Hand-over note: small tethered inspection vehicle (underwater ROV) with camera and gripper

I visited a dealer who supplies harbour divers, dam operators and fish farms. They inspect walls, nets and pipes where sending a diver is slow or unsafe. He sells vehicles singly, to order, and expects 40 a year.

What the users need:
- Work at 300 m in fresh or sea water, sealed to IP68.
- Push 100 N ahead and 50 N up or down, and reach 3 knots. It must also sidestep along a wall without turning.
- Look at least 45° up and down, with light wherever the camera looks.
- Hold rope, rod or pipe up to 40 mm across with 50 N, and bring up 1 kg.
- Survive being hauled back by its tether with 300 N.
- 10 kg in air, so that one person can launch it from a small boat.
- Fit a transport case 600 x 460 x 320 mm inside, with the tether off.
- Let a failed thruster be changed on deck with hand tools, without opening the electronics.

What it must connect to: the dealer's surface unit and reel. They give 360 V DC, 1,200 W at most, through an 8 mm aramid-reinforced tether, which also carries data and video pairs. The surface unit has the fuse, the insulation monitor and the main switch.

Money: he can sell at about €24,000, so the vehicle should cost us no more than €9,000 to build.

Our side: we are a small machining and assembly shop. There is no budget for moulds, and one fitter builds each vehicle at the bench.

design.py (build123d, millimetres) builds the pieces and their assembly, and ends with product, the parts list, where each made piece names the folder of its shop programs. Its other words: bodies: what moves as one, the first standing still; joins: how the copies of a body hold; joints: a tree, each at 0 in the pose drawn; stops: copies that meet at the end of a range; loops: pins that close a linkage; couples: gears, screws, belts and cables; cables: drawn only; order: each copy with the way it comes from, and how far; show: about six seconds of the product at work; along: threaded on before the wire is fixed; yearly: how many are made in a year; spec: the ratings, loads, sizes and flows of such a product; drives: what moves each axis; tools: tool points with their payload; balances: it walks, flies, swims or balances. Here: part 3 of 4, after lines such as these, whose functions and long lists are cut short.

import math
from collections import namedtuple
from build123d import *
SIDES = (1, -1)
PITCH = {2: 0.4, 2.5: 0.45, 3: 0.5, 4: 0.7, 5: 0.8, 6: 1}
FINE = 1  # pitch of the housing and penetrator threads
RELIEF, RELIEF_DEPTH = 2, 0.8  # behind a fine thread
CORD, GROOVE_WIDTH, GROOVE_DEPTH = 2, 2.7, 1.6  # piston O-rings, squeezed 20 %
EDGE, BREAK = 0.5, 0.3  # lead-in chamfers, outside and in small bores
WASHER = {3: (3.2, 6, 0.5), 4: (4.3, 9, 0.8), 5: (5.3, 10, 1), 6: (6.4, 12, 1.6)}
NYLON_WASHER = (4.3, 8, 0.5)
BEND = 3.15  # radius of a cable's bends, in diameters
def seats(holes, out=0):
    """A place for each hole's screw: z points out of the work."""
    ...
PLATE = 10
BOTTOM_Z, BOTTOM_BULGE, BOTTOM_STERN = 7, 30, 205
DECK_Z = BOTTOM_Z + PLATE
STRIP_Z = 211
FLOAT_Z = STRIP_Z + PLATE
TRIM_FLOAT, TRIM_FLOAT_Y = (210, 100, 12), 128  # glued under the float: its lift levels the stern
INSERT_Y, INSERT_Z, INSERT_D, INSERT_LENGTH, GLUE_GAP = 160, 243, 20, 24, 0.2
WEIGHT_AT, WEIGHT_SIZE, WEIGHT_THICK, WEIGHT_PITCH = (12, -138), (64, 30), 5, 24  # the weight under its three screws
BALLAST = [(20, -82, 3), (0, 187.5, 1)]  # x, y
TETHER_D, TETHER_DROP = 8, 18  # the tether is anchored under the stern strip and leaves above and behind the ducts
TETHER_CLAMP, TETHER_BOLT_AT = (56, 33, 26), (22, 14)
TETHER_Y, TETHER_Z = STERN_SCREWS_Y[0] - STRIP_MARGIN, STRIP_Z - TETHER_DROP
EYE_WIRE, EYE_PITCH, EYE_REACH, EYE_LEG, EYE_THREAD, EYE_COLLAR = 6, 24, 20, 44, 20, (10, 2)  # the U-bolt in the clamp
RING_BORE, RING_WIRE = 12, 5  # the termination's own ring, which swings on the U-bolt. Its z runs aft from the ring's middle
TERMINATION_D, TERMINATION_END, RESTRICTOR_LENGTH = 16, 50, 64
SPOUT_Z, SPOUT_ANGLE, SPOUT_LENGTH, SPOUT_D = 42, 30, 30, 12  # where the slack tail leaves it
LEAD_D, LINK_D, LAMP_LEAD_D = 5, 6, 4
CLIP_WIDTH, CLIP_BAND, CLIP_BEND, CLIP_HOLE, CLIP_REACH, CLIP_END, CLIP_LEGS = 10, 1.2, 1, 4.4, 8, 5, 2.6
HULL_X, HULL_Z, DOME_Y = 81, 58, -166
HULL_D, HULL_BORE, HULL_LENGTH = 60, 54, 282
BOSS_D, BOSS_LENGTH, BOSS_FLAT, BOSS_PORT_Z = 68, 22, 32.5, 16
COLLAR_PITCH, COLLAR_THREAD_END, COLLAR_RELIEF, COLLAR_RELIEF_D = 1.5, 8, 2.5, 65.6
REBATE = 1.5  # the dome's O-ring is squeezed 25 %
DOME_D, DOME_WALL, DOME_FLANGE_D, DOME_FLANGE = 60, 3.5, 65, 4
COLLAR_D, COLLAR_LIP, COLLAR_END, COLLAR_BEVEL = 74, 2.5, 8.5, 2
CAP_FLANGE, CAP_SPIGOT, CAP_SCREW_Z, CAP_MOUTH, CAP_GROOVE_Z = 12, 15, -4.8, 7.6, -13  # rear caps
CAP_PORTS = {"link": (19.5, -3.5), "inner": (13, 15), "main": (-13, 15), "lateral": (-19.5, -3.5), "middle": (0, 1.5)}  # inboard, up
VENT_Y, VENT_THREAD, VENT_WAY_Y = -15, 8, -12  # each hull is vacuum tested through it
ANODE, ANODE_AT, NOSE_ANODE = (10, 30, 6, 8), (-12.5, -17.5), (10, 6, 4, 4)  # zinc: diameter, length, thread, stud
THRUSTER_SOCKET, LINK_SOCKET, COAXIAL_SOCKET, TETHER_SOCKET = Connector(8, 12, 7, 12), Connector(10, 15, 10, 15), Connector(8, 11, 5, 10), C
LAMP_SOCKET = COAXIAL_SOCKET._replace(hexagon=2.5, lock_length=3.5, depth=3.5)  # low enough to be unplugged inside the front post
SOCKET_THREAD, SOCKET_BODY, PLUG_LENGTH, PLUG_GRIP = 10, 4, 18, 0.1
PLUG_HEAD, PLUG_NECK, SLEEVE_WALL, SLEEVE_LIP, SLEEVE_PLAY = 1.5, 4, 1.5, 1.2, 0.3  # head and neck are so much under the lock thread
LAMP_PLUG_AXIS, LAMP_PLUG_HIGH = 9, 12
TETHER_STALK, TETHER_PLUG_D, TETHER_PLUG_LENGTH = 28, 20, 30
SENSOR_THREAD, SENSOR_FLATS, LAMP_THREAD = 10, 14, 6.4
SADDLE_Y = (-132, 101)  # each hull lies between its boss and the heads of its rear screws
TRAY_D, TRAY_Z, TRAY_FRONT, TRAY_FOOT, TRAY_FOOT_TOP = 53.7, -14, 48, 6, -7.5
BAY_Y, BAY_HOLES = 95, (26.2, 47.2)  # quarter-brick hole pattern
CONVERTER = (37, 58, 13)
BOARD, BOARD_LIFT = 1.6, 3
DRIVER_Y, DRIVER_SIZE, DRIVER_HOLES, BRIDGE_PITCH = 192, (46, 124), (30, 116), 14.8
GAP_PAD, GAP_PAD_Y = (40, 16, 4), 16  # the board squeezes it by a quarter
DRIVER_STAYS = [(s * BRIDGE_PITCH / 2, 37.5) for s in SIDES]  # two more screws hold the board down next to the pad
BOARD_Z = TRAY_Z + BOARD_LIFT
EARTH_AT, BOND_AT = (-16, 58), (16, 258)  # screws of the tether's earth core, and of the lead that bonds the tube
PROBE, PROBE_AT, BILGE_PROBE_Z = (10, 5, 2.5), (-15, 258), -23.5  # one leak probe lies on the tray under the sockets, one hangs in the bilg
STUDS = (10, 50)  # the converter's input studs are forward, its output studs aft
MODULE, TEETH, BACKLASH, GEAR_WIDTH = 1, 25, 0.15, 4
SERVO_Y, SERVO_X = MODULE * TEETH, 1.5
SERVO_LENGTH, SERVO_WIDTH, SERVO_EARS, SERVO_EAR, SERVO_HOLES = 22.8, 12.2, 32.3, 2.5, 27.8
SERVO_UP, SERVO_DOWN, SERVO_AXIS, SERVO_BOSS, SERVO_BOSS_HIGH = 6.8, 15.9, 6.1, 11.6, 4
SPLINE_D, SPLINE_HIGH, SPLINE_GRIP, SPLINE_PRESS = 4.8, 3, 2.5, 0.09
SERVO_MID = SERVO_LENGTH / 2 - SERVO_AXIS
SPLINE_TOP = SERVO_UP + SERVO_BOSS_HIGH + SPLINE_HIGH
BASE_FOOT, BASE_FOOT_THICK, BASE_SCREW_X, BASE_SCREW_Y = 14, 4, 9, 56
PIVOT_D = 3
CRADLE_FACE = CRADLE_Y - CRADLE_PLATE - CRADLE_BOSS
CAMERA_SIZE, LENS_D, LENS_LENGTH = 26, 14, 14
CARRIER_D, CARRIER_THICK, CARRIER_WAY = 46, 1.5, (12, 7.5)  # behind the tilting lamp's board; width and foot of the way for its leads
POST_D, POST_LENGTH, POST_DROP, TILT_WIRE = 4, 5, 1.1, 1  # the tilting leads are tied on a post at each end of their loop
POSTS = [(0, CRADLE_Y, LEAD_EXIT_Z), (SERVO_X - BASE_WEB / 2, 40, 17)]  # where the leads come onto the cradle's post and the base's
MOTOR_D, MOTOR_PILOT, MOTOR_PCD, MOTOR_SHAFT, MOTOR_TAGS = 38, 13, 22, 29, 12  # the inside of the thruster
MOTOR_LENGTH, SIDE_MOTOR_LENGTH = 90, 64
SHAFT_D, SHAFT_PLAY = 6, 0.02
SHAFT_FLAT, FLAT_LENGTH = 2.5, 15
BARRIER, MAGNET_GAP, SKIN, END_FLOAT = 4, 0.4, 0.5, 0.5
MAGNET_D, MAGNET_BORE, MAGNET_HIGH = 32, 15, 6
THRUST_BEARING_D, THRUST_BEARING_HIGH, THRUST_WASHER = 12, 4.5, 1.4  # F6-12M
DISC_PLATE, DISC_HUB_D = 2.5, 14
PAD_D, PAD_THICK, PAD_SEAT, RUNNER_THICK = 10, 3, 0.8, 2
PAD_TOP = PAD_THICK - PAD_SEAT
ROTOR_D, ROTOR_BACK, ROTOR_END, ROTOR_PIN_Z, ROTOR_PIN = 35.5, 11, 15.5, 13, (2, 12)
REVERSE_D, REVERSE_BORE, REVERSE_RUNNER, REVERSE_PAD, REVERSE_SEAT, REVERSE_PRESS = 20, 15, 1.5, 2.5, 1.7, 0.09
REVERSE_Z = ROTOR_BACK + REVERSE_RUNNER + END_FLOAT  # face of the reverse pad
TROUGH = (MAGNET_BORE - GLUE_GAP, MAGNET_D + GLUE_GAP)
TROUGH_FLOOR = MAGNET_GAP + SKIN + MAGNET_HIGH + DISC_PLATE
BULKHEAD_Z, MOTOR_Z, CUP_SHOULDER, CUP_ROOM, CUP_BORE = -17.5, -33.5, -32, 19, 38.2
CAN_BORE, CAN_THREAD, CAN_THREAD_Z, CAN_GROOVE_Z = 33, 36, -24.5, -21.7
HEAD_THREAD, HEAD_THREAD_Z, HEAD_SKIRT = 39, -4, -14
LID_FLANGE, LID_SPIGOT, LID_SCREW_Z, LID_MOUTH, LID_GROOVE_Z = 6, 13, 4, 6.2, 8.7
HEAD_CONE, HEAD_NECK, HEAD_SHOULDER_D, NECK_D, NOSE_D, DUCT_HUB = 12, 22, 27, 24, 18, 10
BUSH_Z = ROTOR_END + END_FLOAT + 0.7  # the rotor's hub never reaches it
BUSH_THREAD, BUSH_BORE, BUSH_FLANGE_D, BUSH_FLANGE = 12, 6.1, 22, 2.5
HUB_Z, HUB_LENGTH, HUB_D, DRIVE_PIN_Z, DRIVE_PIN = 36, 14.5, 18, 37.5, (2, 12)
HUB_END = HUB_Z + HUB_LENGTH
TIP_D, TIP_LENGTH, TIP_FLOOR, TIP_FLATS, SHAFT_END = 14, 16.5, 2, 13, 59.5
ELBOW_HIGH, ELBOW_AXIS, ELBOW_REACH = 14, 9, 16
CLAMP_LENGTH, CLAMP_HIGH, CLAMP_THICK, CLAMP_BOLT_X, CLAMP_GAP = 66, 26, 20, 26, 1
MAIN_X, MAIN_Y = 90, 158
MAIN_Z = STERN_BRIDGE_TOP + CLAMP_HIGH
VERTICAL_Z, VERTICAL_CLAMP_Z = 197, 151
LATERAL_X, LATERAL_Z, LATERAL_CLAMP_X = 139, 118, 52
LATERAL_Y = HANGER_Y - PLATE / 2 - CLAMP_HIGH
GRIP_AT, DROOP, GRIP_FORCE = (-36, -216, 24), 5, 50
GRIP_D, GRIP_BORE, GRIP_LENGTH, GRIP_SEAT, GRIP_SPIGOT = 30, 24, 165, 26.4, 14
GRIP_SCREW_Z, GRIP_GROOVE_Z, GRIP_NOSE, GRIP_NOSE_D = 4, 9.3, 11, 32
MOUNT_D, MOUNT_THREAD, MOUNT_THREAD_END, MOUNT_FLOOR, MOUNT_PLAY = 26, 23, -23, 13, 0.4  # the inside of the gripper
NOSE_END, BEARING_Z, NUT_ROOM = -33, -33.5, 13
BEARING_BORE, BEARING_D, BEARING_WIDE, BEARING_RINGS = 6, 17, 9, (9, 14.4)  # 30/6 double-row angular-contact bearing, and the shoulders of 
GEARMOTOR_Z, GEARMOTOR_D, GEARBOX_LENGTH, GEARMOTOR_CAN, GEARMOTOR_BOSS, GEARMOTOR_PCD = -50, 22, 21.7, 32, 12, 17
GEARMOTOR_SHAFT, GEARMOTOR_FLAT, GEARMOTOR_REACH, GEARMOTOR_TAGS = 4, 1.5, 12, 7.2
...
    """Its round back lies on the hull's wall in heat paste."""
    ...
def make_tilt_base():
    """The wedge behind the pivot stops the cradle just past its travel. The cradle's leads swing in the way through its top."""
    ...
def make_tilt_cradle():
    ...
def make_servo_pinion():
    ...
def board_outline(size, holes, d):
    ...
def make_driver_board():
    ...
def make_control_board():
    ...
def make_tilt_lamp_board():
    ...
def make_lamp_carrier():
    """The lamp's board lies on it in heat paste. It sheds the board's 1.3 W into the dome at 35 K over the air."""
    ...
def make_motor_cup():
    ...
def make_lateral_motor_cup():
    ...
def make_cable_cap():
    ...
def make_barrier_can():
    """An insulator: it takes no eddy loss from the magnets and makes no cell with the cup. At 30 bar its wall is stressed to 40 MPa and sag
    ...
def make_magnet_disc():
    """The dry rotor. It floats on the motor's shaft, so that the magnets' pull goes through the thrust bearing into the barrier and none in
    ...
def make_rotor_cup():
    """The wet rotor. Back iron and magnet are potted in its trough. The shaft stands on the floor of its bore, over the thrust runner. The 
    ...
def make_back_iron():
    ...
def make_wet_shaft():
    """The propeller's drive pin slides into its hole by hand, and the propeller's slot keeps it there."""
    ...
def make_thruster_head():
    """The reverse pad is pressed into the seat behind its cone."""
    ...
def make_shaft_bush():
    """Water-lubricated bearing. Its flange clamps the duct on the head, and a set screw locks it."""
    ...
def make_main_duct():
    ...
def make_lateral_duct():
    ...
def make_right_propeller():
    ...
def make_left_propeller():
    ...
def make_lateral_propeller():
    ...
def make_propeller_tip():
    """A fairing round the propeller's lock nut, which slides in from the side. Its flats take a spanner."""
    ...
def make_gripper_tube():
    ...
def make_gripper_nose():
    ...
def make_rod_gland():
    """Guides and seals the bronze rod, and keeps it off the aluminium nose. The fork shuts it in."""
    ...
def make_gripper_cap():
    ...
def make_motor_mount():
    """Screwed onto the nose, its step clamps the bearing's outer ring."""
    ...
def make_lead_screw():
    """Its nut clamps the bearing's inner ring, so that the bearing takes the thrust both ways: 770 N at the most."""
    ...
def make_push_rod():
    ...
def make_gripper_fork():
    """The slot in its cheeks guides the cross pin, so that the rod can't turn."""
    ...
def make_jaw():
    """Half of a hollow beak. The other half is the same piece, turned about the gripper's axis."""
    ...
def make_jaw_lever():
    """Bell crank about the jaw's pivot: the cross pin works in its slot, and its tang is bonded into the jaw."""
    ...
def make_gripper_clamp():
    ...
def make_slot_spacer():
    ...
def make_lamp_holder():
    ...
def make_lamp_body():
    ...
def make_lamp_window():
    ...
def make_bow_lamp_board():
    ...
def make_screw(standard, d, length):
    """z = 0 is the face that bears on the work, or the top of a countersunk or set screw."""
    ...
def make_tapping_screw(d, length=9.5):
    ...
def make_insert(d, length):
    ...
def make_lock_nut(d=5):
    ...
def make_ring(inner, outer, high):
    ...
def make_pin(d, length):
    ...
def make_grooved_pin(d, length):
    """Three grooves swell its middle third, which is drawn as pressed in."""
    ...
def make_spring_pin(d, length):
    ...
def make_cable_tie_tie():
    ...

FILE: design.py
def make_p_clip(d):
    """The lead runs along y over the origin, and the legs lie along +x."""
    loop, bend, screw = (d + CLIP_BAND) / 2, CLIP_BEND + CLIP_BAND / 2, d / 2 + CLIP_REACH
    axis, leg, end = d / 2 + CLIP_BAND, CLIP_LEGS - CLIP_BAND / 2, screw + CLIP_END
    fall = math.degrees(math.asin((axis - leg - bend) / (loop + bend)))
    knee = (loop + bend) * math.cos(math.radians(fall))
    with BuildPart() as band:
        with BuildLine(Plane.XZ) as path:
            Line((end, CLIP_BAND / 2), (0, CLIP_BAND / 2))
            CenterArc((0, axis), loop, -90, -270 - fall)
            CenterArc((knee, leg + bend), bend, 180 - fall, 90 + fall)
            Line((knee, leg), (end, leg))
        with BuildSketch(Plane((end, 0, CLIP_BAND / 2), x_dir=AFT, z_dir=(-1, 0, 0))):
            Rectangle(CLIP_WIDTH, CLIP_BAND)
        sweep(path=path.line)
        with Locations((screw, 0)):
            Cylinder(CLIP_HOLE / 2, 4 * CLIP_LEGS, mode=Mode.SUBTRACT)
        fillet(band.edges().filter_by(Axis.Z).group_by(Axis.X)[-1], 0.4 * CLIP_WIDTH)
    return band.part


def make_anode(d, length, size, stud):
    """Cast on its stud, and slotted for a screwdriver."""
    with BuildPart() as anode:
        revolve(section((0, -stud), (size - 1, -stud), (size, EDGE - stud), (size, 0), (d, 0), (d, length - 1), (d - 2, length), (0, length)), Axis.Z)
        with Locations((0, 0, length)):
            Box(2 * d, 1.2, 3, mode=Mode.SUBTRACT)
    return anode.part


def make_ring_terminal_terminal():
    with BuildPart() as terminal:
        with BuildSketch():
            Circle(RING_TERMINAL_B / 2)
            with Locations((RING_TERMINAL_F / 2 - 0.1, 0)):
                Rectangle(RING_TERMINAL_F - 0.2, 0.85 * RING_TERMINAL_BARREL)  # the neck, which runs into the barrel
            Circle(RING_TERMINAL_HOLE / 2, mode=Mode.SUBTRACT)
        extrude(amount=RING_TERMINAL_T)
        with BuildSketch(Plane.YZ.offset(RING_TERMINAL_F - 0.8)):
            with Locations((0, RING_TERMINAL_BARREL / 2)):
                Circle(RING_TERMINAL_BARREL / 2)
                Circle(RING_TERMINAL_BARREL / 2 - RING_TERMINAL_T, mode=Mode.SUBTRACT)
        extrude(amount=RING_TERMINAL_BARRELL)
    return terminal.part


def make_ring_terminal_sleeve():
    with BuildPart() as sleeve:
        with BuildSketch(Plane.YZ.offset(RING_TERMINAL_F)):
            with Locations((0, RING_TERMINAL_BARREL / 2)):
                Circle(RING_TERMINAL_SLEEVE / 2)
                Circle(RING_TERMINAL_BARREL / 2 + 0.03, mode=Mode.SUBTRACT)
        extrude(amount=RING_TERMINAL_H)
        fillet(sleeve.edges().filter_by(GeomType.CIRCLE).group_by(Axis.X)[-1].sort_by(SortBy.RADIUS)[-1], 0.2)
    return sleeve.part


def make_o_ring(bore, cord=CORD):
    with BuildPart() as seal:
        Torus((bore + cord) / 2, cord / 2)
    return seal.part


def make_thrust_pad():
    """Its grooves lead water between the faces."""
    with BuildPart() as pad:
        Cylinder(PAD_D / 2, PAD_THICK, align=(Align.CENTER, Align.CENTER, Align.MIN))
        with BuildSketch(Plane.XY.offset(PAD_THICK)):
            Circle(1.5)
            with PolarLocations(0, 3):
                Rectangle(PAD_D, 1, align=(Align.MIN, Align.CENTER))
        extrude(amount=-0.8, mode=Mode.SUBTRACT)
    return pad.part


def make_thrust_runner():
    with BuildPart() as runner:
        Cylinder(PAD_D / 2, RUNNER_THICK, align=(Align.CENTER, Align.CENTER, Align.MIN))
    return runner.part


def make_reverse_pad():
    """Its grooves lead water between the faces, and on to the bush."""
    with BuildPart() as pad:
        revolve(ring(REVERSE_BORE, REVERSE_D, 0, REVERSE_PAD), Axis.Z)
        with BuildSketch():
            with PolarLocations(0, 3):
                Rectangle(REVERSE_D, 1.5, align=(Align.MIN, Align.CENTER))
        extrude(amount=REVERSE_PAD - REVERSE_SEAT, mode=Mode.SUBTRACT)
    return pad.part


def make_thrust_bearing_race():
    """The shaft washer with the caged balls."""
    with BuildPart() as race:
        revolve(ring(SHAFT_D, THRUST_BEARING_D - 0.2, THRUST_BEARING_HIGH - THRUST_WASHER, THRUST_BEARING_HIGH), Axis.Z)
        revolve(ring(SHAFT_D + 1, THRUST_BEARING_D - 1, THRUST_WASHER, THRUST_BEARING_HIGH - THRUST_WASHER), Axis.Z)
    return race.part


def make_tether_eye():
    """A U-bolt. Its collars stand on z = 0."""
    half, straight = EYE_PITCH / 2, EYE_REACH - EYE_PITCH / 2
    with BuildPart() as eye:
        with BuildLine(Plane.XZ) as path:
            leg = Line((half, -EYE_LEG), (half, straight))
            TangentArc(leg @ 1, (-half, straight), tangent=leg % 1)
            Line((-half, straight), (-half, -EYE_LEG))
        with BuildSketch(Plane.XY.offset(-EYE_LEG)):
            with Locations((half, 0)):
                Circle(EYE_WIRE / 2)
        sweep(path=path.line)
        with Locations(*[(s * half, 0) for s in SIDES]):
            Cylinder(EYE_COLLAR[0] / 2, EYE_COLLAR[1], align=(Align.CENTER, Align.CENTER, Align.MIN))
    return eye.part


SPOUT = Pos(0, 0, SPOUT_Z) * Rot(0, 180 - SPOUT_ANGLE, 0)

def make_tether_termination():
    """The tether's aramid strands are spread and potted in it. Its cores run on through the spout, as a tail that carries no pull."""
    neck = RING_BORE / 2 + RING_WIRE / 2
    with BuildPart() as body:
        Torus(neck, RING_WIRE / 2, rotation=(90, 0, 0))
        revolve(section((0, neck), (RING_WIRE + 2, neck), (TERMINATION_D, neck + 10), (TERMINATION_D, TERMINATION_END), (0, TERMINATION_END)), Axis.Z)
        with Locations(SPOUT):
            Cylinder(SPOUT_D / 2, SPOUT_LENGTH, align=(Align.CENTER, Align.CENTER, Align.MIN))
        with BuildLine() as way_through:
            FilletPolyline((0, 0, TERMINATION_END), SPOUT.position, (SPOUT * Pos(0, 0, SPOUT_LENGTH)).position, radius=BEND * TETHER_D)
        with BuildSketch(Plane.XY.offset(TERMINATION_END)):
            Circle(TETHER_D / 2)
        sweep(path=way_through.line, mode=Mode.SUBTRACT)
    return body.part


def make_bend_restrictor():
    end = TERMINATION_END + RESTRICTOR_LENGTH
    with BuildPart() as boot:
        revolve(section((TETHER_D, TERMINATION_END), (TERMINATION_D, TERMINATION_END), (TETHER_D + 2, end), (TETHER_D, end)), Axis.Z)
    return boot.part


def make_dome():
    with BuildPart() as dome:
        with BuildSketch(Plane.XZ):
            with Locations((0, -DOME_FLANGE)):
                Circle(DOME_D / 2)
                Circle(DOME_D / 2 - DOME_WALL, mode=Mode.SUBTRACT)
                Rectangle(DOME_D, DOME_D, align=(Align.MIN, Align.MAX), mode=Mode.INTERSECT)
        revolve(axis=Axis.Z)
        revolve(ring(DOME_D - 2 * DOME_WALL, DOME_FLANGE_D, -DOME_FLANGE, 0), Axis.Z)
    return dome.part


def make_thruster_motor(length):
    with BuildPart() as motor:
        revolve(section((SHAFT_D + 0.1, 2), (MOTOR_PILOT, 2), (MOTOR_PILOT, 0), (MOTOR_D - 1.6, 0), (MOTOR_D, -0.8), (MOTOR_D, 1 - length), (MOTOR_D - 2, -length),
                        (0, -length), (0, 4 - length), (SHAFT_D + 0.1, 4 - length)), Axis.Z)
        with Locations(*[(s * MOTOR_TAGS, 0, -length - 2) for s in SIDES]):  # terminals
            Box(0.8, 4, 4)
        with PolarLocations(MOTOR_PCD / 2, 3):
            Cylinder(1.5, 5, align=(Align.CENTER, Align.CENTER, Align.MAX), mode=Mode.SUBTRACT)
    return motor.part


def make_thruster_motor_shaft(length):
    with BuildPart() as shaft:
        revolve(ring(0, SHAFT_D - SHAFT_PLAY, 4.1 - length, MOTOR_SHAFT), Axis.Z)
        chamfer(shaft.edges().group_by(Axis.Z)[-1], EDGE)
        with Locations((SHAFT_FLAT, 0, MOTOR_SHAFT - FLAT_LENGTH)):
            Box(SHAFT_D, SHAFT_D, MOTOR_SHAFT, align=(Align.MIN, Align.CENTER, Align.MIN), mode=Mode.SUBTRACT)
    return shaft.part


def make_penetrator(thread, elbow):
    """Potted cable entry with its own face seal. The lead leaves along +z, or along +x from an elbow."""
    with BuildPart() as entry:
        Cylinder(thread / 2, 0.8 * thread, align=(Align.CENTER, Align.CENTER, Align.MAX))
        with BuildSketch():
            RegularPolygon(thread / 2 + 1.5, 6, major_radius=False)
        extrude(amount=4)
        revolve(section((0, 4), (thread + 1, 4), (thread + 1 if elbow else thread - 1, ELBOW_HIGH - 1), (thread - 2, ELBOW_HIGH), (0, ELBOW_HIGH)), Axis.Z)
        if elbow:
            with Locations(Pos(0, 0, ELBOW_AXIS) * Rot(0, 90, 0)):
                Cone(0.45 * thread, 0.36 * thread, ELBOW_REACH, align=(Align.CENTER, Align.CENTER, Align.MIN))
    return entry.part


SOCKET_TAIL = CAP_FLANGE + CAP_SPIGOT + 1


def bulkhead(thread, flats, length=SOCKET_THREAD, tail=SOCKET_TAIL, hexagon=SOCKET_BODY):
    """Thread, hexagon and the sleeve round the leads, of whatever screws into a hull. z = 0 is the hull's face."""
    with BuildPart() as body:
        Cylinder(thread / 2, length, align=(Align.CENTER, Align.CENTER, Align.MAX))
        Cylinder(thread / 2 - 1.5, tail, align=(Align.CENTER, Align.CENTER, Align.MAX))
        with BuildSketch():
            RegularPolygon(flats / 2, 6, major_radius=False)
        extrude(amount=hexagon)
    return body.part


def nose_outline(kind, less=0):
    """A flat keys it, unless its contacts are coaxial."""
    with BuildSketch() as outline:
        Circle((kind.nose - less) / 2)
        if kind not in (COAXIAL_SOCKET, LAMP_SOCKET):
            with Locations((0.4 * kind.nose, 0)):
                Rectangle(kind.nose, kind.nose, align=(Align.MIN, Align.CENTER), mode=Mode.SUBTRACT)
    return outline.sketch


def plug_seat(kind):
    """Height of the socket's shoulder, which is z = 0 of its plug and sleeve."""
    return kind.hexagon + kind.lock_length


def make_socket(kind, *lengths):
    with BuildPart() as socket:
        add(bulkhead(kind.thread, kind.flats, *lengths, hexagon=kind.hexagon))
        revolve(ring(0, kind.lock, kind.hexagon, plug_seat(kind)), Axis.Z)
        extrude(nose_outline(kind), plug_seat(kind) + kind.depth)
        chamfer(socket.edges().group_by(Axis.Z)[-1], EDGE)
    return socket.part


def make_plug(kind, length=PLUG_LENGTH):
    head, neck, shoulder = kind.lock - PLUG_HEAD, kind.lock - PLUG_NECK, kind.depth + 1
    with BuildPart() as plug:
        revolve(section((0, 0), (head, 0), (head, shoulder), (neck, shoulder), (neck, length - EDGE), (neck - 1, length), (0, length)), Axis.Z)
        extrude(nose_outline(kind, PLUG_GRIP), kind.depth, mode=Mode.SUBTRACT)
    return plug.part


def make_lamp_plug():
    """An elbow that goes on its socket at any angle. The lead leaves along +x."""
    with BuildPart() as plug:
        add(make_plug(LAMP_SOCKET, LAMP_PLUG_HIGH))
        with Locations(Pos(0, 0, LAMP_PLUG_AXIS) * Rot(0, 90, 0)):
            Cylinder(LAMP_LEAD_D / 2 + 0.7, ELBOW_REACH, align=(Align.CENTER, Align.CENTER, Align.MIN))
    return plug.part


def make_lock_sleeve(kind):
    """Captive on its plug: its lip draws the plug's head onto the socket's shoulder."""
    d, mouth, lip, neck = kind.lock + 2 * SLEEVE_WALL, SLEEVE_PLAY - kind.lock_length, kind.depth + 1, kind.lock - PLUG_NECK + SLEEVE_PLAY
    with BuildPart() as sleeve:
        revolve(section((kind.lock, mouth), (d, mouth), (d, lip + SLEEVE_LIP - EDGE), (d - 1, lip + SLEEVE_LIP), (neck, lip + SLEEVE_LIP), (neck, lip),
                        (core(kind.lock), lip), (core(kind.lock), 1), (kind.lock, 1)), Axis.Z)
        with PolarLocations(d / 2 + 0.6, 10):  # finger flutes
            Cylinder(1, 2 * PLUG_LENGTH, mode=Mode.SUBTRACT)
    return sleeve.part


def make_tether_socket():
    kind, end = TETHER_SOCKET, TETHER_STALK + TETHER_SOCKET.lock_length
    with BuildPart() as socket:
        add(bulkhead(kind.thread, kind.flats))
        revolve(section((0, 0), (kind.thread, 0), (kind.thread, TETHER_STALK - 2), (kind.lock, TETHER_STALK), (kind.lock, end), (0, end)), Axis.Z)
        with Locations((0, 0, end)):  # the plug's keyed insert goes in here
            Cylinder(kind.nose / 2, 6, align=(Align.CENTER, Align.CENTER, Align.MAX), mode=Mode.SUBTRACT)
            with Locations((kind.nose / 2, 0, -3)):
                Box(1, 1.5, 6)
    return socket.part


def make_tether_plug():
    lock, floor, insert, d = TETHER_SOCKET.lock, TETHER_SOCKET.lock_length, TETHER_SOCKET.nose - 1.4, TETHER_PLUG_D
    with BuildPart() as plug:
        revolve(section((lock, 0), (d, 0), (d, 13), (d - 3, 14), (TETHER_D + 4, TETHER_PLUG_LENGTH), (0, TETHER_PLUG_LENGTH), (0, floor - 5.5), (insert, floor - 5.5),
                        (insert, floor), (lock, floor)), Axis.Z)
    return plug.part


def make_depth_sensor():
    with BuildPart() as sensor:
        add(bulkhead(SENSOR_THREAD, SENSOR_FLATS))
        revolve(section((0, 0), (12, 0), (12, 10), (7, 10), (7, 8), (0, 8)), Axis.Z)
    return sensor.part


def make_vent_plug():
    with BuildPart() as plug:
        revolve(section((0, -8), (VENT_THREAD - 1.4, -8), (VENT_THREAD, -7.3), (VENT_THREAD, 0), (12, 0), (12, SOCKET_BODY - EDGE), (11, SOCKET_BODY), (0, SOCKET_BODY)), Axis.Z)
        with BuildSketch(Plane.XY.offset(SOCKET_BODY)):
            RegularPolygon(2, 6, major_radius=False)
        extrude(amount=-4, mode=Mode.SUBTRACT)
    return plug.part


def make_leak_probe():
    with BuildPart() as probe:
        Box(*PROBE, align=(Align.CENTER, Align.CENTER, Align.MIN))
    return probe.part


def make_converter():
    width, length, high = CONVERTER
    with BuildPart() as brick:
        extrude(board_outline((width, length), grid(BAY_HOLES), 3.2), high)
        with Locations(*[(x, y, high) for x, y in grid(STUDS)]):
            Cylinder(1.5, 5, align=(Align.CENTER, Align.CENTER, Align.MIN))
    return brick.part


def make_gap_pad():
    """Drawn at its free thickness, into the board that presses on it."""
    with BuildPart() as pad:
        Box(*GAP_PAD, align=(Align.CENTER, Align.CENTER, Align.MIN))
    return pad.part


def make_camera():
    with BuildPart() as camera:
        extrude(board_outline((CAMERA_SIZE, CAMERA_SIZE), CAMERA_HOLES, 2.2), BOARD)
        with Locations((0, 0, BOARD)):
            Box(LENS_D, LENS_D, 5, align=(Align.CENTER, Align.CENTER, Align.MIN))
        front = BOARD + LENS_LENGTH
        revolve(section((0, BOARD), (12, BOARD), (12, front - 4), (LENS_D, front - 4), (LENS_D, front), (11, front), (6, front - 1.5), (0, front - 1)), Axis.Z)  # M12 x 0.5 lens
    return camera.part


def make_servo():
    with BuildPart() as case:
        with Locations((-SERVO_MID, 0, -SERVO_DOWN)):
            Box(SERVO_LENGTH, SERVO_WIDTH, SERVO_UP + SERVO_DOWN, align=(Align.CENTER, Align.CENTER, Align.MIN))
        fillet(case.edges().filter_by(Axis.Z), 0.6)
        with BuildSketch():
            with Locations((-SERVO_MID, 0)):
                RectangleRounded(SERVO_EARS, SERVO_WIDTH, 1)
                with GridLocations(SERVO_HOLES, 0, 2, 1):
                    Circle(1.1, mode=Mode.SUBTRACT)
        extrude(amount=SERVO_EAR)
        with BuildSketch(Plane.XY.offset(SERVO_UP)):
            Circle(SERVO_BOSS / 2)
            with Locations((-6.6, 0)):
                Circle(2.8)
        extrude(amount=SERVO_BOSS_HIGH)
        revolve(ring(0, SPLINE_D + 0.1, SERVO_UP + 2, SPLINE_TOP), Axis.Z, mode=Mode.SUBTRACT)
    return case.part


def make_servo_output():
    with BuildPart() as output:
        revolve(section((0, SERVO_UP + 2), (SPLINE_D, SERVO_UP + 2), (SPLINE_D, SPLINE_TOP), (2, SPLINE_TOP), (2, SPLINE_TOP - 4.2), (0, SPLINE_TOP - 4.2)), Axis.Z)
    return output.part


def make_gear_motor():
    end = -GEARBOX_LENGTH - GEARMOTOR_CAN
    with BuildPart() as motor:
        revolve(section((GEARMOTOR_SHAFT + 0.1, 2), (GEARMOTOR_BOSS, 2), (GEARMOTOR_BOSS, 0), (GEARMOTOR_D, 0), (GEARMOTOR_D, -GEARBOX_LENGTH), (GEARMOTOR_D - 1, -GEARBOX_LENGTH - EDGE),
                        (GEARMOTOR_D, -GEARBOX_LENGTH - 1), (GEARMOTOR_D, end), (7, end), (7, end - 2), (0, end - 2), (0, -4), (GEARMOTOR_SHAFT + 0.1, -4)), Axis.Z)
        with Locations(*[(s * GEARMOTOR_TAGS, 0, end - 3) for s in SIDES]):  # terminals
            Box(0.5, 2, 6)
        with PolarLocations(GEARMOTOR_PCD / 2, 4, 45):
            Cylinder(1.25, 4, align=(Align.CENTER, Align.CENTER, Align.MAX), mode=Mode.SUBTRACT)
    return motor.part


def make_gear_motor_shaft():
    with BuildPart() as shaft:
        revolve(ring(0, GEARMOTOR_SHAFT, -4, GEARMOTOR_REACH), Axis.Z)
        with Locations((GEARMOTOR_FLAT, 0, 4)):
            Box(2, GEARMOTOR_SHAFT, GEARMOTOR_REACH, align=(Align.MIN, Align.CENTER, Align.MIN), mode=Mode.SUBTRACT)
    return shaft.part


# ---------------------------------------------------------------- where things stand
def frame(origin, x, z):
    return Plane(origin, x_dir=x, z_dir=z).location


def up(z):
    return Pos(0, 0, z)


def within(outer, inner):
    return [a * b for a in outer for b in inner]


FLIP, HALF_TURN = Rot(180, 0, 0), Rot(0, 0, 180)
THRUSTER_NAMES = ["port propeller", "starboard propeller", "vertical propeller", "port lateral propeller", "starboard lateral propeller"]
THRUSTERS = [*[frame((s * MAIN_X, MAIN_Y, MAIN_Z), DOWN, AFT) for s in SIDES], frame((0, 0, VERTICAL_Z), AFT, UP),
             *[frame((s * LATERAL_X, LATERAL_Y, LATERAL_Z), FORE, (s, 0, 0)) for s in SIDES]]
MOTOR_LENGTHS = 3 * [MOTOR_LENGTH] + 2 * [SIDE_MOTOR_LENGTH]
LIDS = [place * up(MOTOR_Z - length - CUP_ROOM) for place, length in zip(THRUSTERS, MOTOR_LENGTHS)]
ELBOWS = within(LIDS, [up(-LID_FLANGE) * FLIP])
LID_SEATS = within(THRUSTERS[:3], seats(CUP_LID_HOLES)) + within(THRUSTERS[3:], seats(SIDE_CUP_LID_HOLES))
CLAMPS = [*[frame((s * MAIN_X, SADDLE_Y[1], MAIN_Z), (-1, 0, 0), AFT) for s in SIDES], *[frame((s * LATERAL_CLAMP_X, LATERAL_Y, LATERAL_Z), UP, (1, 0, 0)) for s in SIDES]]
RING = up(VERTICAL_CLAMP_Z)
RING_SCREWS = [RING * seats(RING_LUG_HOLE)[0], *[place * FLIP for place in seats(HANGER_RING_HOLES, -PLATE)]]
DRY_FACE = up(-BARRIER) * FLIP
MAGNETS = [DRY_FACE * up(MAGNET_GAP), up(MAGNET_GAP + SKIN)]  # dry, wet
DOMES = [Pos(s * HULL_X, DOME_Y, HULL_Z) for s in SIDES]
HULLS = [frame((s * HULL_X, DOME_Y + DOME_FLANGE, HULL_Z), (s, 0, 0), AFT) for s in SIDES]
CAPS = [frame((s * HULL_X, DOME_Y + DOME_FLANGE + HULL_LENGTH, HULL_Z), (-1, 0, 0), AFT) for s in SIDES]
PORTS = {name: [cap * Pos(s * x, y, CAP_FLANGE) for cap, s in zip(CAPS, SIDES)] for name, (x, y) in CAP_PORTS.items()}
THRUSTER_PORTS = [*PORTS["main"], PORTS["inner"][0], *PORTS["lateral"]]
GRIPPER_PORT, (TETHER_PORT, SENSOR_PORT) = PORTS["inner"][1], PORTS["middle"]
PROBES = [Pos(*PROBE_AT, TRAY_Z), frame((0, TRAY_FRONT, BILGE_PROBE_Z), (1, 0, 0), FORE)]
SERVO = frame((SERVO_X, SERVO_Y, 0), FORE, (1, 0, 0))
PAYLOAD = frame((0, CRADLE_FACE, 0), (1, 0, 0), FORE)
DRIVER, BAY = Pos(0, DRIVER_Y, BOARD_Z), Pos(0, BAY_Y, BOARD_Z)
LAMP_ENTRIES = [hull * frame((BOSS_FLAT, 0, BOSS_PORT_Z), DOWN, (1, 0, 0)) for hull in HULLS]
TIES = [Pos(x, y + POST_LENGTH / 2, z - POST_DROP) * Rot(0, 90, 0) for x, y, z in POSTS]
EARTH, BOND = (Pos(*spot, TRAY_Z + WASHER[3][2]) * Rot(0, 0, angle) for spot, angle in ((EARTH_AT, -90), (BOND_AT, 180)))
TERMINALS = [DOMES[0] * EARTH, *within(DOMES, [BOND])]
CONNECTORS = {"": (THRUSTER_SOCKET, THRUSTER_PORTS), "link ": (LINK_SOCKET, PORTS["link"]), "gripper ": (COAXIAL_SOCKET, [GRIPPER_PORT]), "lamp ": (LAMP_SOCKET, LAMP_ENTRIES)}
PLUGS = {name: within(ports, [up(plug_seat(kind))]) for name, (kind, ports) in CONNECTORS.items()}
GRIPPER = Pos(*GRIP_AT) * Rot(90 + DROOP, 0, 0)
HOLD = Pos(GRIP_AT[0], HOLD_Y, DECK_Z)
SPACERS = [Pos(x, y, BOTTOM_Z) for x, y in grid(HOLD_SCREWS, HOLD_Y, GRIP_AT[0])]
HOLDERS = [Pos(s * LAMP_X, HOLDER_Y, STRIP_Z - LAMP_DROP) for s in SIDES]
LAMPS = [frame((s * LAMP_X, LAMP_Y, STRIP_Z - LAMP_DROP), (s, 0, 0), FORE) for s in SIDES]
BRIDGES = [Pos(0, y, 0) for y in SADDLE_Y]
TETHER_GRIP = Pos(0, TETHER_Y, TETHER_Z)
EYE = frame((0, TETHER_Y + TETHER_CLAMP[1], TETHER_Z), (1, 0, 0), AFT)
EYE_SEATS = within([TETHER_GRIP], seats(TETHER_EYE_HOLES))
TERMINATION = frame((EYE * up(EYE_REACH + (RING_BORE - EYE_WIRE) / 2)).position, DOWN, AFT)
STACKS = [[Pos(x, y, DECK_Z + k * WEIGHT_THICK) for k in range(plates)] for x, y, plates in BALLAST]
WASHER_SEATS = {"Tether nut": within([TETHER_GRIP], seats(TETHER_CLAMP_HOLES)), "Ballast nut": within([stack[-1] for stack in STACKS], seats(BALLAST_HOLES)),
                "Stern clamp bolt": within(CLAMPS[:2], seats(CLAMP_HOLES)), "Hanger clamp bolt": within(CLAMPS[2:], seats(CLAMP_HOLES)),
                "Clamp nut": within(within(CLAMPS[2:], seats(CLAMP_HOLES, -2 * CLAMP_HIGH - PLATE)), [FLIP]), "Yoke screw": seats(YOKE_HOLES)}
LUG_SEAT = HOLD * frame((HOLD_LUG, 0, HOLD_HIGH + HOLD_LUG_Z), AFT, (1, 0, 0))
BOARD_POSTS = [*within(DOMES, [DRIVER * Pos(x, y) for x, y in grid(DRIVER_HOLES)]), *[DOMES[1] * BAY * Pos(x, y) for x, y in grid(BAY_HOLES)]]
STAY_POSTS = within(DOMES, [DRIVER * Pos(x, y) for x, y in DRIVER_STAYS])

# Fasteners: standard, thread, length. Dry screws in metal, set screws and the gripper's motor mount get thread locker; wet screws in aluminium get barrier paste, and the housings' threads grease.
SCREWS = {
    "Frame screw": ("ISO10642", 4, 25), "Saddle bolt": ("ISO10642", 6, 25), "Saddle screw": ("ISO10642", 4, 20), "Holder screw": ("ISO10642", 4, 20),
    "Weight screw": ("ISO7380", 4, 14), "Bow bridge screw": ("ISO4762", 5, 35), "Stern bridge screw": ("ISO4762", 5, 45), "Stern clamp bolt": ("ISO4762", 5, 65),
    "Hanger clamp bolt": ("ISO4762", 5, 75), "Lamp set screw": ("ISO4026", 4, 8), "Hull screw": ("ISO7380", 4, 10), "Tray screw": ("ISO4762", 3, 12),
    "Board screw": ("ISO4762", 3, 10), "Converter screw": ("ISO4762", 3, 20), "Tilt base screw": ("ISO4762", 3, 10),
    "Pinion screw": ("ISO4762", 2, 5), "Cradle screw": ("ISO4762", 2, 5), "Motor screw": ("ISO10642", 3, 20), "Cap screw": ("ISO7380", 3, 6), "Ring screw": ("ISO4762", 4, 16),
    "Tube screw": ("ISO7380", 3, 6), "Fork screw": ("ISO10642", 3, 10), "Gear motor screw": ("ISO4762", 2.5, 16), "Hub set screw": ("ISO4026", 3, 4),
    "Gripper clamp screw": ("ISO4762", 4, 16), "Slot screw": ("ISO7380", 4, 20), "Bush lock screw": ("ISO4026", 3, 8), "Earth screw": ("ISO4762", 3, 6),
    "Tether clamp screw": ("ISO10642", 5, 45), "Ballast stud": ("ISO10642", 5, 45), "Yoke screw": ("ISO4762", 5, 20), "Post screw": ("ISO10642", 4, 20),
    "Stay screw": ("ISO4762", 2.5, 10), "Carrier screw": ("ISO4762", 2, 6),
}

if __name__ == "__main__":
    screw = {name: make_screw(*size) for name, size in SCREWS.items()}

    def at(places, part):
        return [place * part for place in places]

    def on_thrusters(part, *places):
        return at(within(THRUSTERS, places or [Pos()]), part)

    def in_hulls(part, *places):
        return at(within(DOMES, places or [Pos()]), part)

    def on_gripper(part, *places):
        return at(within([GRIPPER], places or [Pos()]), part)

    def on_washers(name, part=None):
        return at(within(WASHER_SEATS[name], [up(WASHER[5][2])]), part or screw[name])

    def clipped(*clips):
        return at([c.place for c in clips], make_p_clip(clips[0].d))

    half_groove, lock_nut = GROOVE_WIDTH / 2, make_lock_nut()
    assembly = Compound(children=[
        make_bottom_plate(),  # Bottom plate-1
        make_port_side_plate(),  # Port side plate-1
        make_starboard_side_plate(),  # Starboard side plate-1
        make_bow_strip(),  # Bow strip-1
        make_stern_strip(),  # Stern strip-1
        make_thruster_hanger(),  # Thruster hanger-1
        make_float(),  # Float-1
        Pos(0, TRIM_FLOAT_Y, FLOAT_Z) * make_trim_float(),  # Trim float-1
        *at(seats(FLOAT_HOLES), make_float_insert()),  # Float insert
        *at([p for s in SIDES for p in seats(side_holes(s)[0])], screw["Frame screw"]),  # Frame screw
        *at([p for s in SIDES for p in seats(side_holes(s)[1])], screw["Saddle bolt"]),  # Saddle bolt
        Pos(*WEIGHT_AT, BOTTOM_Z - WEIGHT_THICK) * make_trim_weight(),  # Trim weight-1
        *at(within(seats(BOTTOM_WEIGHT_HOLES, -PLATE), [FLIP]), screw["Weight screw"]),  # Weight screw
        *at([place for stack in STACKS for place in stack], make_ballast_plate()),  # Ballast plate
        *at(seats(BOTTOM_BALLAST_HOLES), screw["Ballast stud"]),  # Ballast stud
        *on_washers("Ballast nut", lock_nut),  # Ballast nut
        *at(within(BRIDGES, [Pos(), HALF_TURN]), make_hull_saddle()),  # Hull saddle
        *at(seats(BOTTOM_SADDLE_HOLES), screw["Saddle screw"]),  # Saddle screw
        BRIDGES[0] * make_bow_bridge(),  # Bow bridge-1
        BRIDGES[1] * make_stern_bridge(),  # Stern bridge-1
        *at(within(BRIDGES[:1], seats(BOW_BRIDGE_HOLES[0])), screw["Bow bridge screw"]),  # Bow bridge screw
        *at(within(BRIDGES[1:], seats(STERN_BRIDGE_HOLES[0])), screw["Stern bridge screw"]),  # Stern bridge screw
        TETHER_GRIP * make_tether_clamp(),  # Tether clamp-1
        *at(seats(STRIP_TETHER_HOLES), screw["Tether clamp screw"]),  # Tether clamp screw
        *on_washers("Tether nut", lock_nut),  # Tether nut
        EYE * make_tether_eye(),  # Tether eye-1
        *at(EYE_SEATS, make_ring(*WASHER[EYE_WIRE])),  # Eye washer
        *at(within(EYE_SEATS, [up(WASHER[EYE_WIRE][2])]), make_lock_nut(EYE_WIRE)),  # Eye nut
        TERMINATION * make_tether_termination(),  # Tether termination-1
        TERMINATION * make_bend_restrictor(),  # Bend restrictor-1
        make_lead_post(),  # Lead post-1
        *at(seats(BOTTOM_POST_HOLES), screw["Post screw"]),  # Post screw
        *clipped(*LUG_CLIPS),  # Twin lead clip
        *clipped(*LAMP_CLIPS),  # Lamp lead clip
        *clipped(*DECK_CLIPS),  # Lead clip
        *clipped(LINK_CLIP),  # Link clip
        *clipped(TAIL_CLIP),  # Tail clip
        *at(seats(clip_holes(*CLIPS), CLIP_LEGS), make_tapping_screw(3.5)),  # Clip screw
        RING * make_ring_clamp(),  # Ring clamp-1
        *at(within([RING], seats(RING_SEATS)), make_insert(4, 6)),  # Ring insert
        *at(RING_SCREWS, make_ring(*WASHER[4])),  # Ring washer
        *at(within(RING_SCREWS, [up(WASHER[4][2])]), screw["Ring screw"]),  # Ring screw
        *at(within(CLAMPS[:2], [HALF_TURN, Pos()]) + within(CLAMPS[2:], [HALF_TURN]), make_clamp_half()),  # Clamp half
        make_thruster_yoke(),  # Thruster yoke-1
        *on_washers("Yoke screw"),  # Yoke screw
        *on_washers("Stern clamp bolt"),  # Stern clamp bolt
        *on_washers("Hanger clamp bolt"),  # Hanger clamp bolt
        *on_washers("Clamp nut", lock_nut),  # Clamp nut
        *at([place for places in WASHER_SEATS.values() for place in places], make_ring(*WASHER[5])),  # Washer

        *at(HULLS, make_hull_tube()),  # Hull tube
        *at(within(HULLS, [up(REBATE / 2)]), make_o_ring(DOME_D)),  # Dome O-ring
        *at(HULLS, make_dome()),  # Dome
        *at(HULLS, make_dome_collar()),  # Dome collar
        *at(LAMP_ENTRIES, make_socket(LAMP_SOCKET, LAMP_THREAD, LAMP_THREAD)),  # Lamp socket
        *at(PLUGS["lamp "], make_lamp_plug()),  # Lamp plug
        *at(PLUGS["lamp "], make_lock_sleeve(LAMP_SOCKET)),  # Lamp sleeve
        CAPS[0] * make_port_rear_cap(),  # Port rear cap-1
        CAPS[1] * make_starboard_rear_cap(),  # Starboard rear cap-1
        *at(within(CAPS, [up(CAP_GROOVE_Z + half_groove)]), make_o_ring(51)),  # Hull O-ring
        *at(within(HULLS, seats(HULL_SCREW_HOLES)), make_ring(*NYLON_WASHER)),  # Hull washer
        *at(within(HULLS, seats(HULL_SCREW_HOLES, NYLON_WASHER[2])), screw["Hull screw"]),  # Hull screw
        *at(THRUSTER_PORTS, make_socket(THRUSTER_SOCKET)),  # Socket
        *at(PLUGS[""], make_plug(THRUSTER_SOCKET)),  # Plug
        *at(PLUGS[""], make_lock_sleeve(THRUSTER_SOCKET)),  # Sleeve
        *at(PORTS["link"], make_socket(LINK_SOCKET)),  # Link socket
        *at(PLUGS["link "], make_plug(LINK_SOCKET)),  # Link plug
        *at(PLUGS["link "], make_lock_sleeve(LINK_SOCKET)),  # Link sleeve
        GRIPPER_PORT * make_socket(COAXIAL_SOCKET),  # Gripper socket-1
        *at(PLUGS["gripper "], make_plug(COAXIAL_SOCKET)),  # Gripper plug
        *at(PLUGS["gripper "], make_lock_sleeve(COAXIAL_SOCKET)),  # Gripper sleeve
        TETHER_PORT * make_tether_socket(),  # Tether socket-1
        TETHER_PORT * up(TETHER_STALK) * make_tether_plug(),  # Tether plug-1
        SENSOR_PORT * make_depth_sensor(),  # Depth sensor-1
        *at(within(CAPS, [Pos(0, VENT_Y, CAP_FLANGE)]), make_vent_plug()),  # Vent plug
        *at([cap * Pos(s * ANODE_AT[0], ANODE_AT[1], CAP_FLANGE) for cap, s in zip(CAPS, SIDES)], make_anode(*ANODE)),  # Hull anode
        *in_hulls(make_leak_probe(), *PROBES),  # Leak probe
        *in_hulls(make_tray()),  # Tray
        *in_hulls(screw["Tray screw"], *[p * FLIP for p in seats(TRAY_FOOT_HOLES, -TRAY_FOOT)]),  # Tray screw
        DOMES[0] * Pos(0, BAY_Y, TRAY_Z) * make_converter(),  # Converter-1
        *at([DOMES[0] * Pos(x, y, TRAY_Z + CONVERTER[2]) for x, y in grid(BAY_HOLES, BAY_Y)], screw["Converter screw"]),  # Converter screw
        *at(within(TERMINALS, [up(-WASHER[3][2])]), make_ring(*WASHER[3])),  # Earth washer
        *at(TERMINALS, make_ring_terminal_terminal()),  # Earth terminal
        *at(TERMINALS, make_ring_terminal_sleeve()),  # Earth terminal sleeve
        *at(within(TERMINALS, [up(RING_TERMINAL_T)]), screw["Earth screw"]),  # Earth screw
        *in_hulls(make_gap_pad(), DRIVER * Pos(0, GAP_PAD_Y, -BOARD_LIFT)),  # Gap pad
        *in_hulls(make_driver_board(), DRIVER),  # Driver board
        DOMES[1] * BAY * make_control_board(),  # Control board-1
        *at(within(BOARD_POSTS, [up(-BOARD_LIFT)]), make_ring(3.2, 6, BOARD_LIFT)),  # Board spacer
        *at(within(BOARD_POSTS, [up(BOARD)]), screw["Board screw"]),  # Board screw
        *at(within(STAY_POSTS, [up(-BOARD_LIFT)]), make_ring(2.7, 5, BOARD_LIFT)),  # Stay spacer
        *at(within(STAY_POSTS, [up(BOARD)]), screw["Stay screw"]),  # Stay screw
        *in_hulls(make_tilt_base()),  # Tilt base
        *in_hulls(screw["Tilt base screw"], *[Pos(s * BASE_SCREW_X, BASE_SCREW_Y, TRAY_Z + BASE_FOOT_THICK) for s in SIDES]),  # Tilt base screw
        *in_hulls(make_servo(), SERVO),  # Servo
        *in_hulls(make_servo_output(), SERVO),  # Servo output
        *in_hulls(make_tapping_screw(2.2), *seats(BASE_SERVO_HOLES, SERVO_EAR)),  # Servo screw
        *in_hulls(make_servo_pinion(), SERVO * up(SPLINE_TOP - SPLINE_GRIP) * HALF_TURN),  # Servo pinion
        *in_hulls(screw["Pinion screw"], SERVO * up(SPLINE_TOP - SPLINE_GRIP + GEAR_WIDTH)),  # Pinion screw

        *in_hulls(make_tilt_cradle()),  # Tilt cradle
        *in_hulls(make_insert(2, 3), *seats(CRADLE_BOARD_HOLES)),  # Cradle insert
        *in_hulls(make_grooved_pin(PIVOT_D, 32), frame((-16, 0, 0), AFT, (1, 0, 0))),  # Tilt pin
        DOMES[0] * PAYLOAD * make_lamp_carrier(),  # Lamp carrier-1
        DOMES[0] * PAYLOAD * up(CARRIER_THICK) * make_tilt_lamp_board(),  # Tilt lamp board-1
        *at(within(DOMES[:1], seats(CRADLE_BOARD_HOLES, CARRIER_THICK + BOARD)), screw["Carrier screw"]),  # Carrier screw
        DOMES[1] * PAYLOAD * make_camera(),  # Camera-1
        *at(within(DOMES[1:], seats(CRADLE_BOARD_HOLES, BOARD)), screw["Cradle screw"]),  # Cradle screw
        *in_hulls(make_cable_tie_tie(), *TIES),  # Cable tie

        *at(THRUSTERS[:3], make_motor_cup()),  # Motor cup
        *at(THRUSTERS[3:], make_lateral_motor_cup()),  # Lateral motor cup
        *at(within(THRUSTERS[:3], [up(MOTOR_Z)]), make_thruster_motor(MOTOR_LENGTH)),  # Thruster motor
        *at(within(THRUSTERS[:3], [up(MOTOR_Z)]), make_thruster_motor_shaft(MOTOR_LENGTH)),  # Thruster motor shaft
        *at(within(THRUSTERS[3:], [up(MOTOR_Z)]), make_thruster_motor(SIDE_MOTOR_LENGTH)),  # Lateral motor
        *at(within(THRUSTERS[3:], [up(MOTOR_Z)]), make_thruster_motor_shaft(SIDE_MOTOR_LENGTH)),  # Lateral motor shaft
        *on_thrusters(screw["Motor screw"], *seats(CUP_MOTOR_HOLES)),  # Motor screw
        *on_thrusters(make_magnet_disc(), MAGNETS[0]),  # Magnet disc
        *on_thrusters(make_ring(MAGNET_BORE, MAGNET_D, MAGNET_HIGH), *MAGNETS),  # Coupling magnet
        *on_thrusters(make_ring(SHAFT_D + 0.2, THRUST_BEARING_D, THRUST_WASHER), DRY_FACE),  # Thrust bearing washer
        *on_thrusters(make_thrust_bearing_race(), DRY_FACE),  # Thrust bearing race
        *on_thrusters(make_o_ring(30), up(CAN_GROOVE_Z + half_groove)),  # Can O-ring
        *on_thrusters(make_barrier_can()),  # Barrier can
        *at(LIDS, make_cable_cap()),  # Cable cap
        *at(within(LIDS, [up(LID_GROOVE_Z + half_groove)]), make_o_ring(35)),  # Cap O-ring
        *at(LID_SEATS, screw["Cap screw"]),  # Cap screw
        *at(ELBOWS, make_penetrator(10, True)),  # Thruster penetrator
        *on_thrusters(make_thrust_pad(), up(-PAD_SEAT)),  # Thrust pad
        *on_thrusters(make_thrust_runner(), up(PAD_TOP)),  # Thrust runner
        *on_thrusters(make_rotor_cup()),  # Rotor cup
        *on_thrusters(make_back_iron(), up(TROUGH_FLOOR - DISC_PLATE)),  # Back iron
        *on_thrusters(make_ring(*TROUGH, SKIN), up(MAGNET_GAP)),  # Rotor potting
        *on_thrusters(make_spring_pin(*ROTOR_PIN), frame((-ROTOR_PIN[1] / 2, 0, ROTOR_PIN_Z), AFT, (1, 0, 0))),  # Rotor pin
        *on_thrusters(make_ring(DISC_HUB_D + GLUE_GAP, REVERSE_D, REVERSE_RUNNER), up(ROTOR_BACK)),  # Reverse runner
        *on_thrusters(make_reverse_pad(), up(REVERSE_Z)),  # Reverse pad
        *on_thrusters(make_wet_shaft()),  # Wet shaft
        *on_thrusters(make_thruster_head()),  # Thruster head
        *on_thrusters(make_shaft_bush()),  # Shaft bush
        *on_thrusters(screw["Bush lock screw"], BUSH_LOCK * up(8.5)),  # Bush lock screw
        *at(THRUSTERS[:3], make_main_duct()),  # Main duct
        *at(THRUSTERS[3:], make_lateral_duct()),  # Lateral duct
        *on_thrusters(make_pin(*DRIVE_PIN), frame((-DRIVE_PIN[1] / 2, 0, DRIVE_PIN_Z), AFT, (1, 0, 0))),  # Drive pin
        THRUSTERS[0] * make_left_propeller(),  # Left propeller-1
        *at(THRUSTERS[1:3], make_right_propeller()),  # Right propeller
        *at(THRUSTERS[3:], make_lateral_propeller()),  # Lateral propeller
        *on_thrusters(make_propeller_tip(), up(HUB_END)),  # Propeller tip
        *on_thrusters(lock_nut, up(HUB_END + TIP_FLOOR)),  # Propeller nut

        *on_gripper(make_gripper_tube()),  # Gripper tube
        *on_gripper(make_gripper_nose()),  # Gripper nose
        *on_gripper(make_gripper_cap(), up(-GRIP_LENGTH)),  # Gripper cap
        *on_gripper(make_o_ring(23), up(-GRIP_GROOVE_Z - half_groove), up(GRIP_GROOVE_Z + half_groove - GRIP_LENGTH)),  # Gripper O-ring
        *on_gripper(screw["Tube screw"], *seats(GRIP_TUBE_HOLES)),  # Tube screw
        *at([GRIPPER * up(-GRIP_LENGTH - LID_FLANGE) * FLIP, *within(LAMPS, [FLIP])], make_penetrator(8, False)),  # Straight penetrator
        *on_gripper(make_motor_mount()),  # Motor mount
        *on_gripper(make_gear_motor(), up(GEARMOTOR_Z)),  # Gear motor
        *on_gripper(make_gear_motor_shaft(), up(GEARMOTOR_Z)),  # Gear motor shaft
        *on_gripper(screw["Gear motor screw"], *[p * FLIP for p in seats(MOUNT_MOTOR_HOLES, -MOUNT_FLOOR)]),  # Gear motor screw
        *on_gripper(make_lead_screw()),  # Lead screw
        *on_gripper(screw["Hub set screw"], *seats(SCREW_HOLE, GEARMOTOR_FLAT + 4 - SCREW_HUB_D / 2)),  # Hub set screw
        *on_gripper(make_ring(BEARING_BORE, BEARING_RINGS[0], BEARING_WIDE), up(BEARING_Z)),  # Bearing inner ring
        *on_gripper(make_ring(BEARING_RINGS[0] + 0.1, BEARING_D, BEARING_WIDE), up(BEARING_Z)),  # Bearing outer ring
        *on_gripper(lock_nut, up(BEARING_Z + BEARING_WIDE)),  # Bearing nut
        *on_gripper(make_push_rod()),  # Push rod
        *on_gripper(make_o_ring(ROD_D - 0.2, 1.5), up(GRIP_NOSE - ROD_SEAL[1] / 2)),  # Rod O-ring
        *on_gripper(make_rod_gland()),  # Rod gland
        *on_gripper(make_o_ring(11.5, 1.5), up(sum(GLAND_GROOVE[1:]) / 2)),  # Gland O-ring
        *on_gripper(make_anode(*NOSE_ANODE), *seats(NOSE_ANODE_HOLE)),  # Gripper anode
        *on_gripper(make_gripper_fork()),  # Gripper fork
        *on_gripper(screw["Fork screw"], *seats(FORK_SCREW_HOLES)),  # Fork screw
        *on_gripper(make_jaw(), Pos(), HALF_TURN),  # Jaw
        *on_gripper(make_jaw_lever(), *within([Pos(), HALF_TURN], [frame((JAW_X, FORK_GAP / 2 - JAW_PLAY, JAW_Z), (1, 0, 0), FORE)])),  # Jaw lever
        *on_gripper(make_spring_pin(JAW_PIN, 20), *[frame((s * JAW_X, -10, JAW_Z), DOWN, AFT) for s in SIDES]),  # Jaw pin
        *on_gripper(make_grooved_pin(JAW_PIN, 20), frame((0, -10, CROSS_PIN_Z), UP, AFT)),  # Cross pin
        HOLD * make_gripper_clamp(),  # Gripper clamp-1
        *at(within([HOLD], seats(HOLD_FOOT_HOLES) + seats(HOLD_LUG_SEAT)), make_insert(4, 6)),  # Clamp insert
        LUG_SEAT * make_ring(*WASHER[4]),  # Gripper clamp washer-1
        LUG_SEAT * up(WASHER[4][2]) * screw["Gripper clamp screw"],  # Gripper clamp screw-1
        *at(SPACERS, make_slot_spacer()),  # Slot spacer
        *at(within(SPACERS, [up(-SPACER_FLANGE[1]) * FLIP]), screw["Slot screw"]),  # Slot screw

        *at(HOLDERS, make_lamp_holder()),  # Lamp holder
        *at(seats(STRIP_LAMP_HOLES), screw["Holder screw"]),  # Holder screw
        *at(within(HOLDERS, seats(HOLDER_HOLES[1])), screw["Lamp set screw"]),  # Lamp set screw
        *at(LAMPS, make_lamp_body()),  # Lamp body
        *at(within(LAMPS, [up(LAMP_FLOOR)]), make_bow_lamp_board()),  # Bow lamp board
        *at(within(LAMPS, [up(LAMP_LENGTH - WINDOW_THICK)]), make_lamp_window()),  # Lamp window
    ])


# ---------------------------------------------------------------- product
def point(place, x=0, y=0, z=0):
    return [round(v, 3) for v in (place * Pos(x, y, z)).position]


def way(place, x=0, y=0, z=1):
    return [round(b - a, 5) for a, b in zip(place.position, (place * Pos(x, y, z)).position)]


def copies(name, first, count=1):
    return [f"{name}-{first + k}" for k in range(count)]


def put(names, come_from=None, travel=40, **more):
    return {"put": [names] if isinstance(names, str) else names, **({"from": come_from, "travel": travel} if come_from else {}), **more}


def screw_in(name, first, places, travel=40):
    """One step for each screw, along its own axis."""
    return [put(f"{name}-{first + k}", way(place), travel) for k, place in enumerate(places)]


def thread(male, d, pitch, z0, z1, x=0, y=0):
    return {"male": male, "d": d, "pitch": pitch, "from": [round(x, 3), round(y, 3), z0], "to": [round(x, 3), round(y, 3), z1]}


def made(material, finish, **more):
    return {"material": material, "finish": finish, **more}


def bought(name, material, finish, grams, *threads):
    return {"bought": name, "material": material, "finish": finish, "grams": grams, **({"threads": list(threads)} if threads else {})}


def bulkhead_unit(name, d, grams, *threads, length=SOCKET_THREAD):
    return bought(f"{name}, M{d} x 1 with face seal, 300 m", ALUMINIUM, "#1b1c20 anodised aluminium", grams, thread(True, d, FINE, -length, 0), *threads)


def connector(name, ways, grams, length=SOCKET_THREAD, extra=""):
    """Socket, plug and the plug's locking sleeve."""
    kind = CONNECTORS[name][0]
    plug = f"subsea cable plug, {ways}, with captive M{kind.lock} x 1 locking sleeve"
    socket = bulkhead_unit(f"subsea bulkhead socket, {ways}{extra}", kind.thread, grams[0], thread(True, kind.lock, FINE, kind.hexagon, plug_seat(kind)), length=length)
    sleeve = bought(plug, ACETAL, BLACK, grams[2], thread(False, kind.lock, FINE, SLEEVE_PLAY - kind.lock_length, 1))
    return {f"{name}{part}".capitalize(): piece for part, piece in (("socket", socket), ("plug", bought(plug, *NEOPRENE, grams[1])), ("sleeve", sleeve))}


def zinc(shape, grams, d, length, size, stud):
    return bought(f"zinc {shape} anode {d} x {length} with M{size} stud, MIL-A-18001", "zinc", "zinc steel", grams, thread(True, size, PITCH[size], -stud, 0))


ALUMINIUM, STAINLESS, ACETAL = "aluminium 6061-T6", "stainless steel 316", "acetal (POM)"
WHITE, BLACK, GREY = "#eeeae0 plastic", "#17181b plastic", "#8f8c86 anodised aluminium"
MADE = {
    **{name: made("PP", WHITE) for name in ("Bottom plate", "Port side plate", "Starboard side plate", "Bow strip", "Stern strip", "Thruster hanger", "Hull saddle", "Clamp half", "Lamp holder")},
    "Float": made("foam", "#f0d000 paint"),  # cross-linked PVC buoyancy foam, 250 kg/m3: works at 30 bar, crushes at 50; under epoxy paint
    "Trim float": made("foam", "#f0d000 paint"),
    "Float insert": made("PVC", "grey plastic"),
    "Trim weight": made(STAINLESS, "stainless steel"),
    "Ballast plate": made(STAINLESS, "stainless steel"),
    "Bow bridge": made(ACETAL, BLACK),
    "Stern bridge": made(ACETAL, BLACK),
    "Tether clamp": made("PA12", BLACK),
    "Ring clamp": made("PA12", BLACK),
    "Hull tube": made(ALUMINIUM, GREY, threads=[thread(True, BOSS_D, COLLAR_PITCH, REBATE, COLLAR_THREAD_END)]),
    "Dome collar": made(ALUMINIUM, GREY, threads=[thread(False, BOSS_D, COLLAR_PITCH, 0, COLLAR_END)]),
    "Port rear cap": made(ALUMINIUM, GREY),
    "Starboard rear cap": made(ALUMINIUM, GREY),
    "Tray": made(ALUMINIUM, "aluminium"),
    "Tilt base": made("PA12", BLACK),
    "Tilt cradle": made("PA12", WHITE),
    "Servo pinion": made(ACETAL, WHITE),
    "Driver board": made("FR4", "green plastic"),
    "Control board": made("FR4", "green plastic"),
    "Tilt lamp board": made("FR4", "white plastic"),
    "Bow lamp board": made("FR4", "white plastic"),
    **{name: made(ALUMINIUM, "#1b1c20 anodised aluminium", threads=[thread(True, CAN_THREAD, FINE, CAN_THREAD_Z, CUP_SHOULDER + RELIEF)]) for name in ("Motor cup", "Lateral motor cup")},
    "Cable cap": made(ALUMINIUM, "#a3141c anodised aluminium"),
    "Barrier can": made("PPS-GF40", "#2c6478 plastic", threads=[thread(False, CAN_THREAD, FINE, CAN_THREAD_Z, CUP_SHOULDER), thread(True, HEAD_THREAD, FINE, HEAD_THREAD_Z, HEAD_SKIRT + RELIEF)]),
    "Magnet disc": made("stainless steel 430", "stainless steel"),  # magnetic: it is the magnet's back iron
    "Back iron": made("stainless steel 430", "stainless steel"),
    "Rotor cup": made("PVC", "grey plastic"),
    "Wet shaft": made(STAINLESS, "stainless steel", threads=[thread(True, 5, PITCH[5], HUB_END + 0.5, SHAFT_END)]),
    "Thruster head": made(ACETAL, "#33343a plastic", threads=[thread(False, HEAD_THREAD, FINE, HEAD_THREAD_Z + 1, HEAD_SKIRT), thread(False, BUSH_THREAD, FINE, BUSH_Z, HEAD_NECK + DUCT_HUB - 0.2)]),
    "Shaft bush": made(ACETAL, BLACK, threads=[thread(True, BUSH_THREAD, FINE, BUSH_Z, HEAD_NECK + DUCT_HUB - RELIEF)]),
    "Main duct": made("PA12", "#1d1e2a plastic"),
    "Lateral duct": made("PA12", "#1d1e2a plastic"),
    "Left propeller": made("PA12", BLACK),
    "Right propeller": made("PA12", BLACK),
    "Lateral propeller": made("PA12", "#5e1512 plastic"),
    "Propeller tip": made("PA12", WHITE),
    "Gripper tube": made(ALUMINIUM, GREY),
    "Gripper nose": made(ALUMINIUM, GREY, threads=[thread(True, MOUNT_THREAD, FINE, MOUNT_THREAD_END, -GRIP_SPIGOT - RELIEF)]),
    "Gripper cap": made(ALUMINIUM, GREY),
    "Motor mount": made(ALUMINIUM, "aluminium", threads=[thread(False, MOUNT_THREAD, FINE, MOUNT_THREAD_END - 1.5, -GRIP_SPIGOT - MOUNT_PLAY)]),
    "Lead screw": made("stainless steel 303", "stainless steel", threads=[thread(True, SCREW_D, PITCH[5], BEARING_Z + BEARING_WIDE - 1.5, SCREW_END)]),
    "Push rod": made("phosphor bronze", "bronze", threads=[thread(False, SCREW_D, PITCH[5], ROD_Z, ROD_Z + ROD_THREAD.thread)]),
    "Gripper fork": made(ALUMINIUM, GREY),
    "Jaw": made("PA12", BLACK),
    "Jaw lever": made("phosphor bronze", "bronze"),
    "Gripper clamp": made("PA12", "#55565c plastic"),
    "Slot spacer": made(STAINLESS, "stainless steel"),
    "Lamp body": made(ALUMINIUM, GREY),
    "Lamp window": made("acrylic", "clear"),
    "Thruster yoke": made("PA12", BLACK),
    "Lead post": made("PP", WHITE),
    "Rod gland": made(ACETAL, BLACK),
    "Lamp carrier": made(ALUMINIUM, "anodised aluminium"),
}
MOTOR = "brushed DC motor 38 x 90, ironless rotor, ball bearings, 6 mm D shaft, 48 V 200 W, 0.084 N m/A, 1.4 ohm, 0.3 N m with its case water-cooled"
SIDE_MOTOR = "brushed DC motor 38 x 64, ironless rotor, ball bearings, 6 mm D shaft, 48 V 80 W, 0.08 N m/A, 2.6 ohm, 0.13 N m"
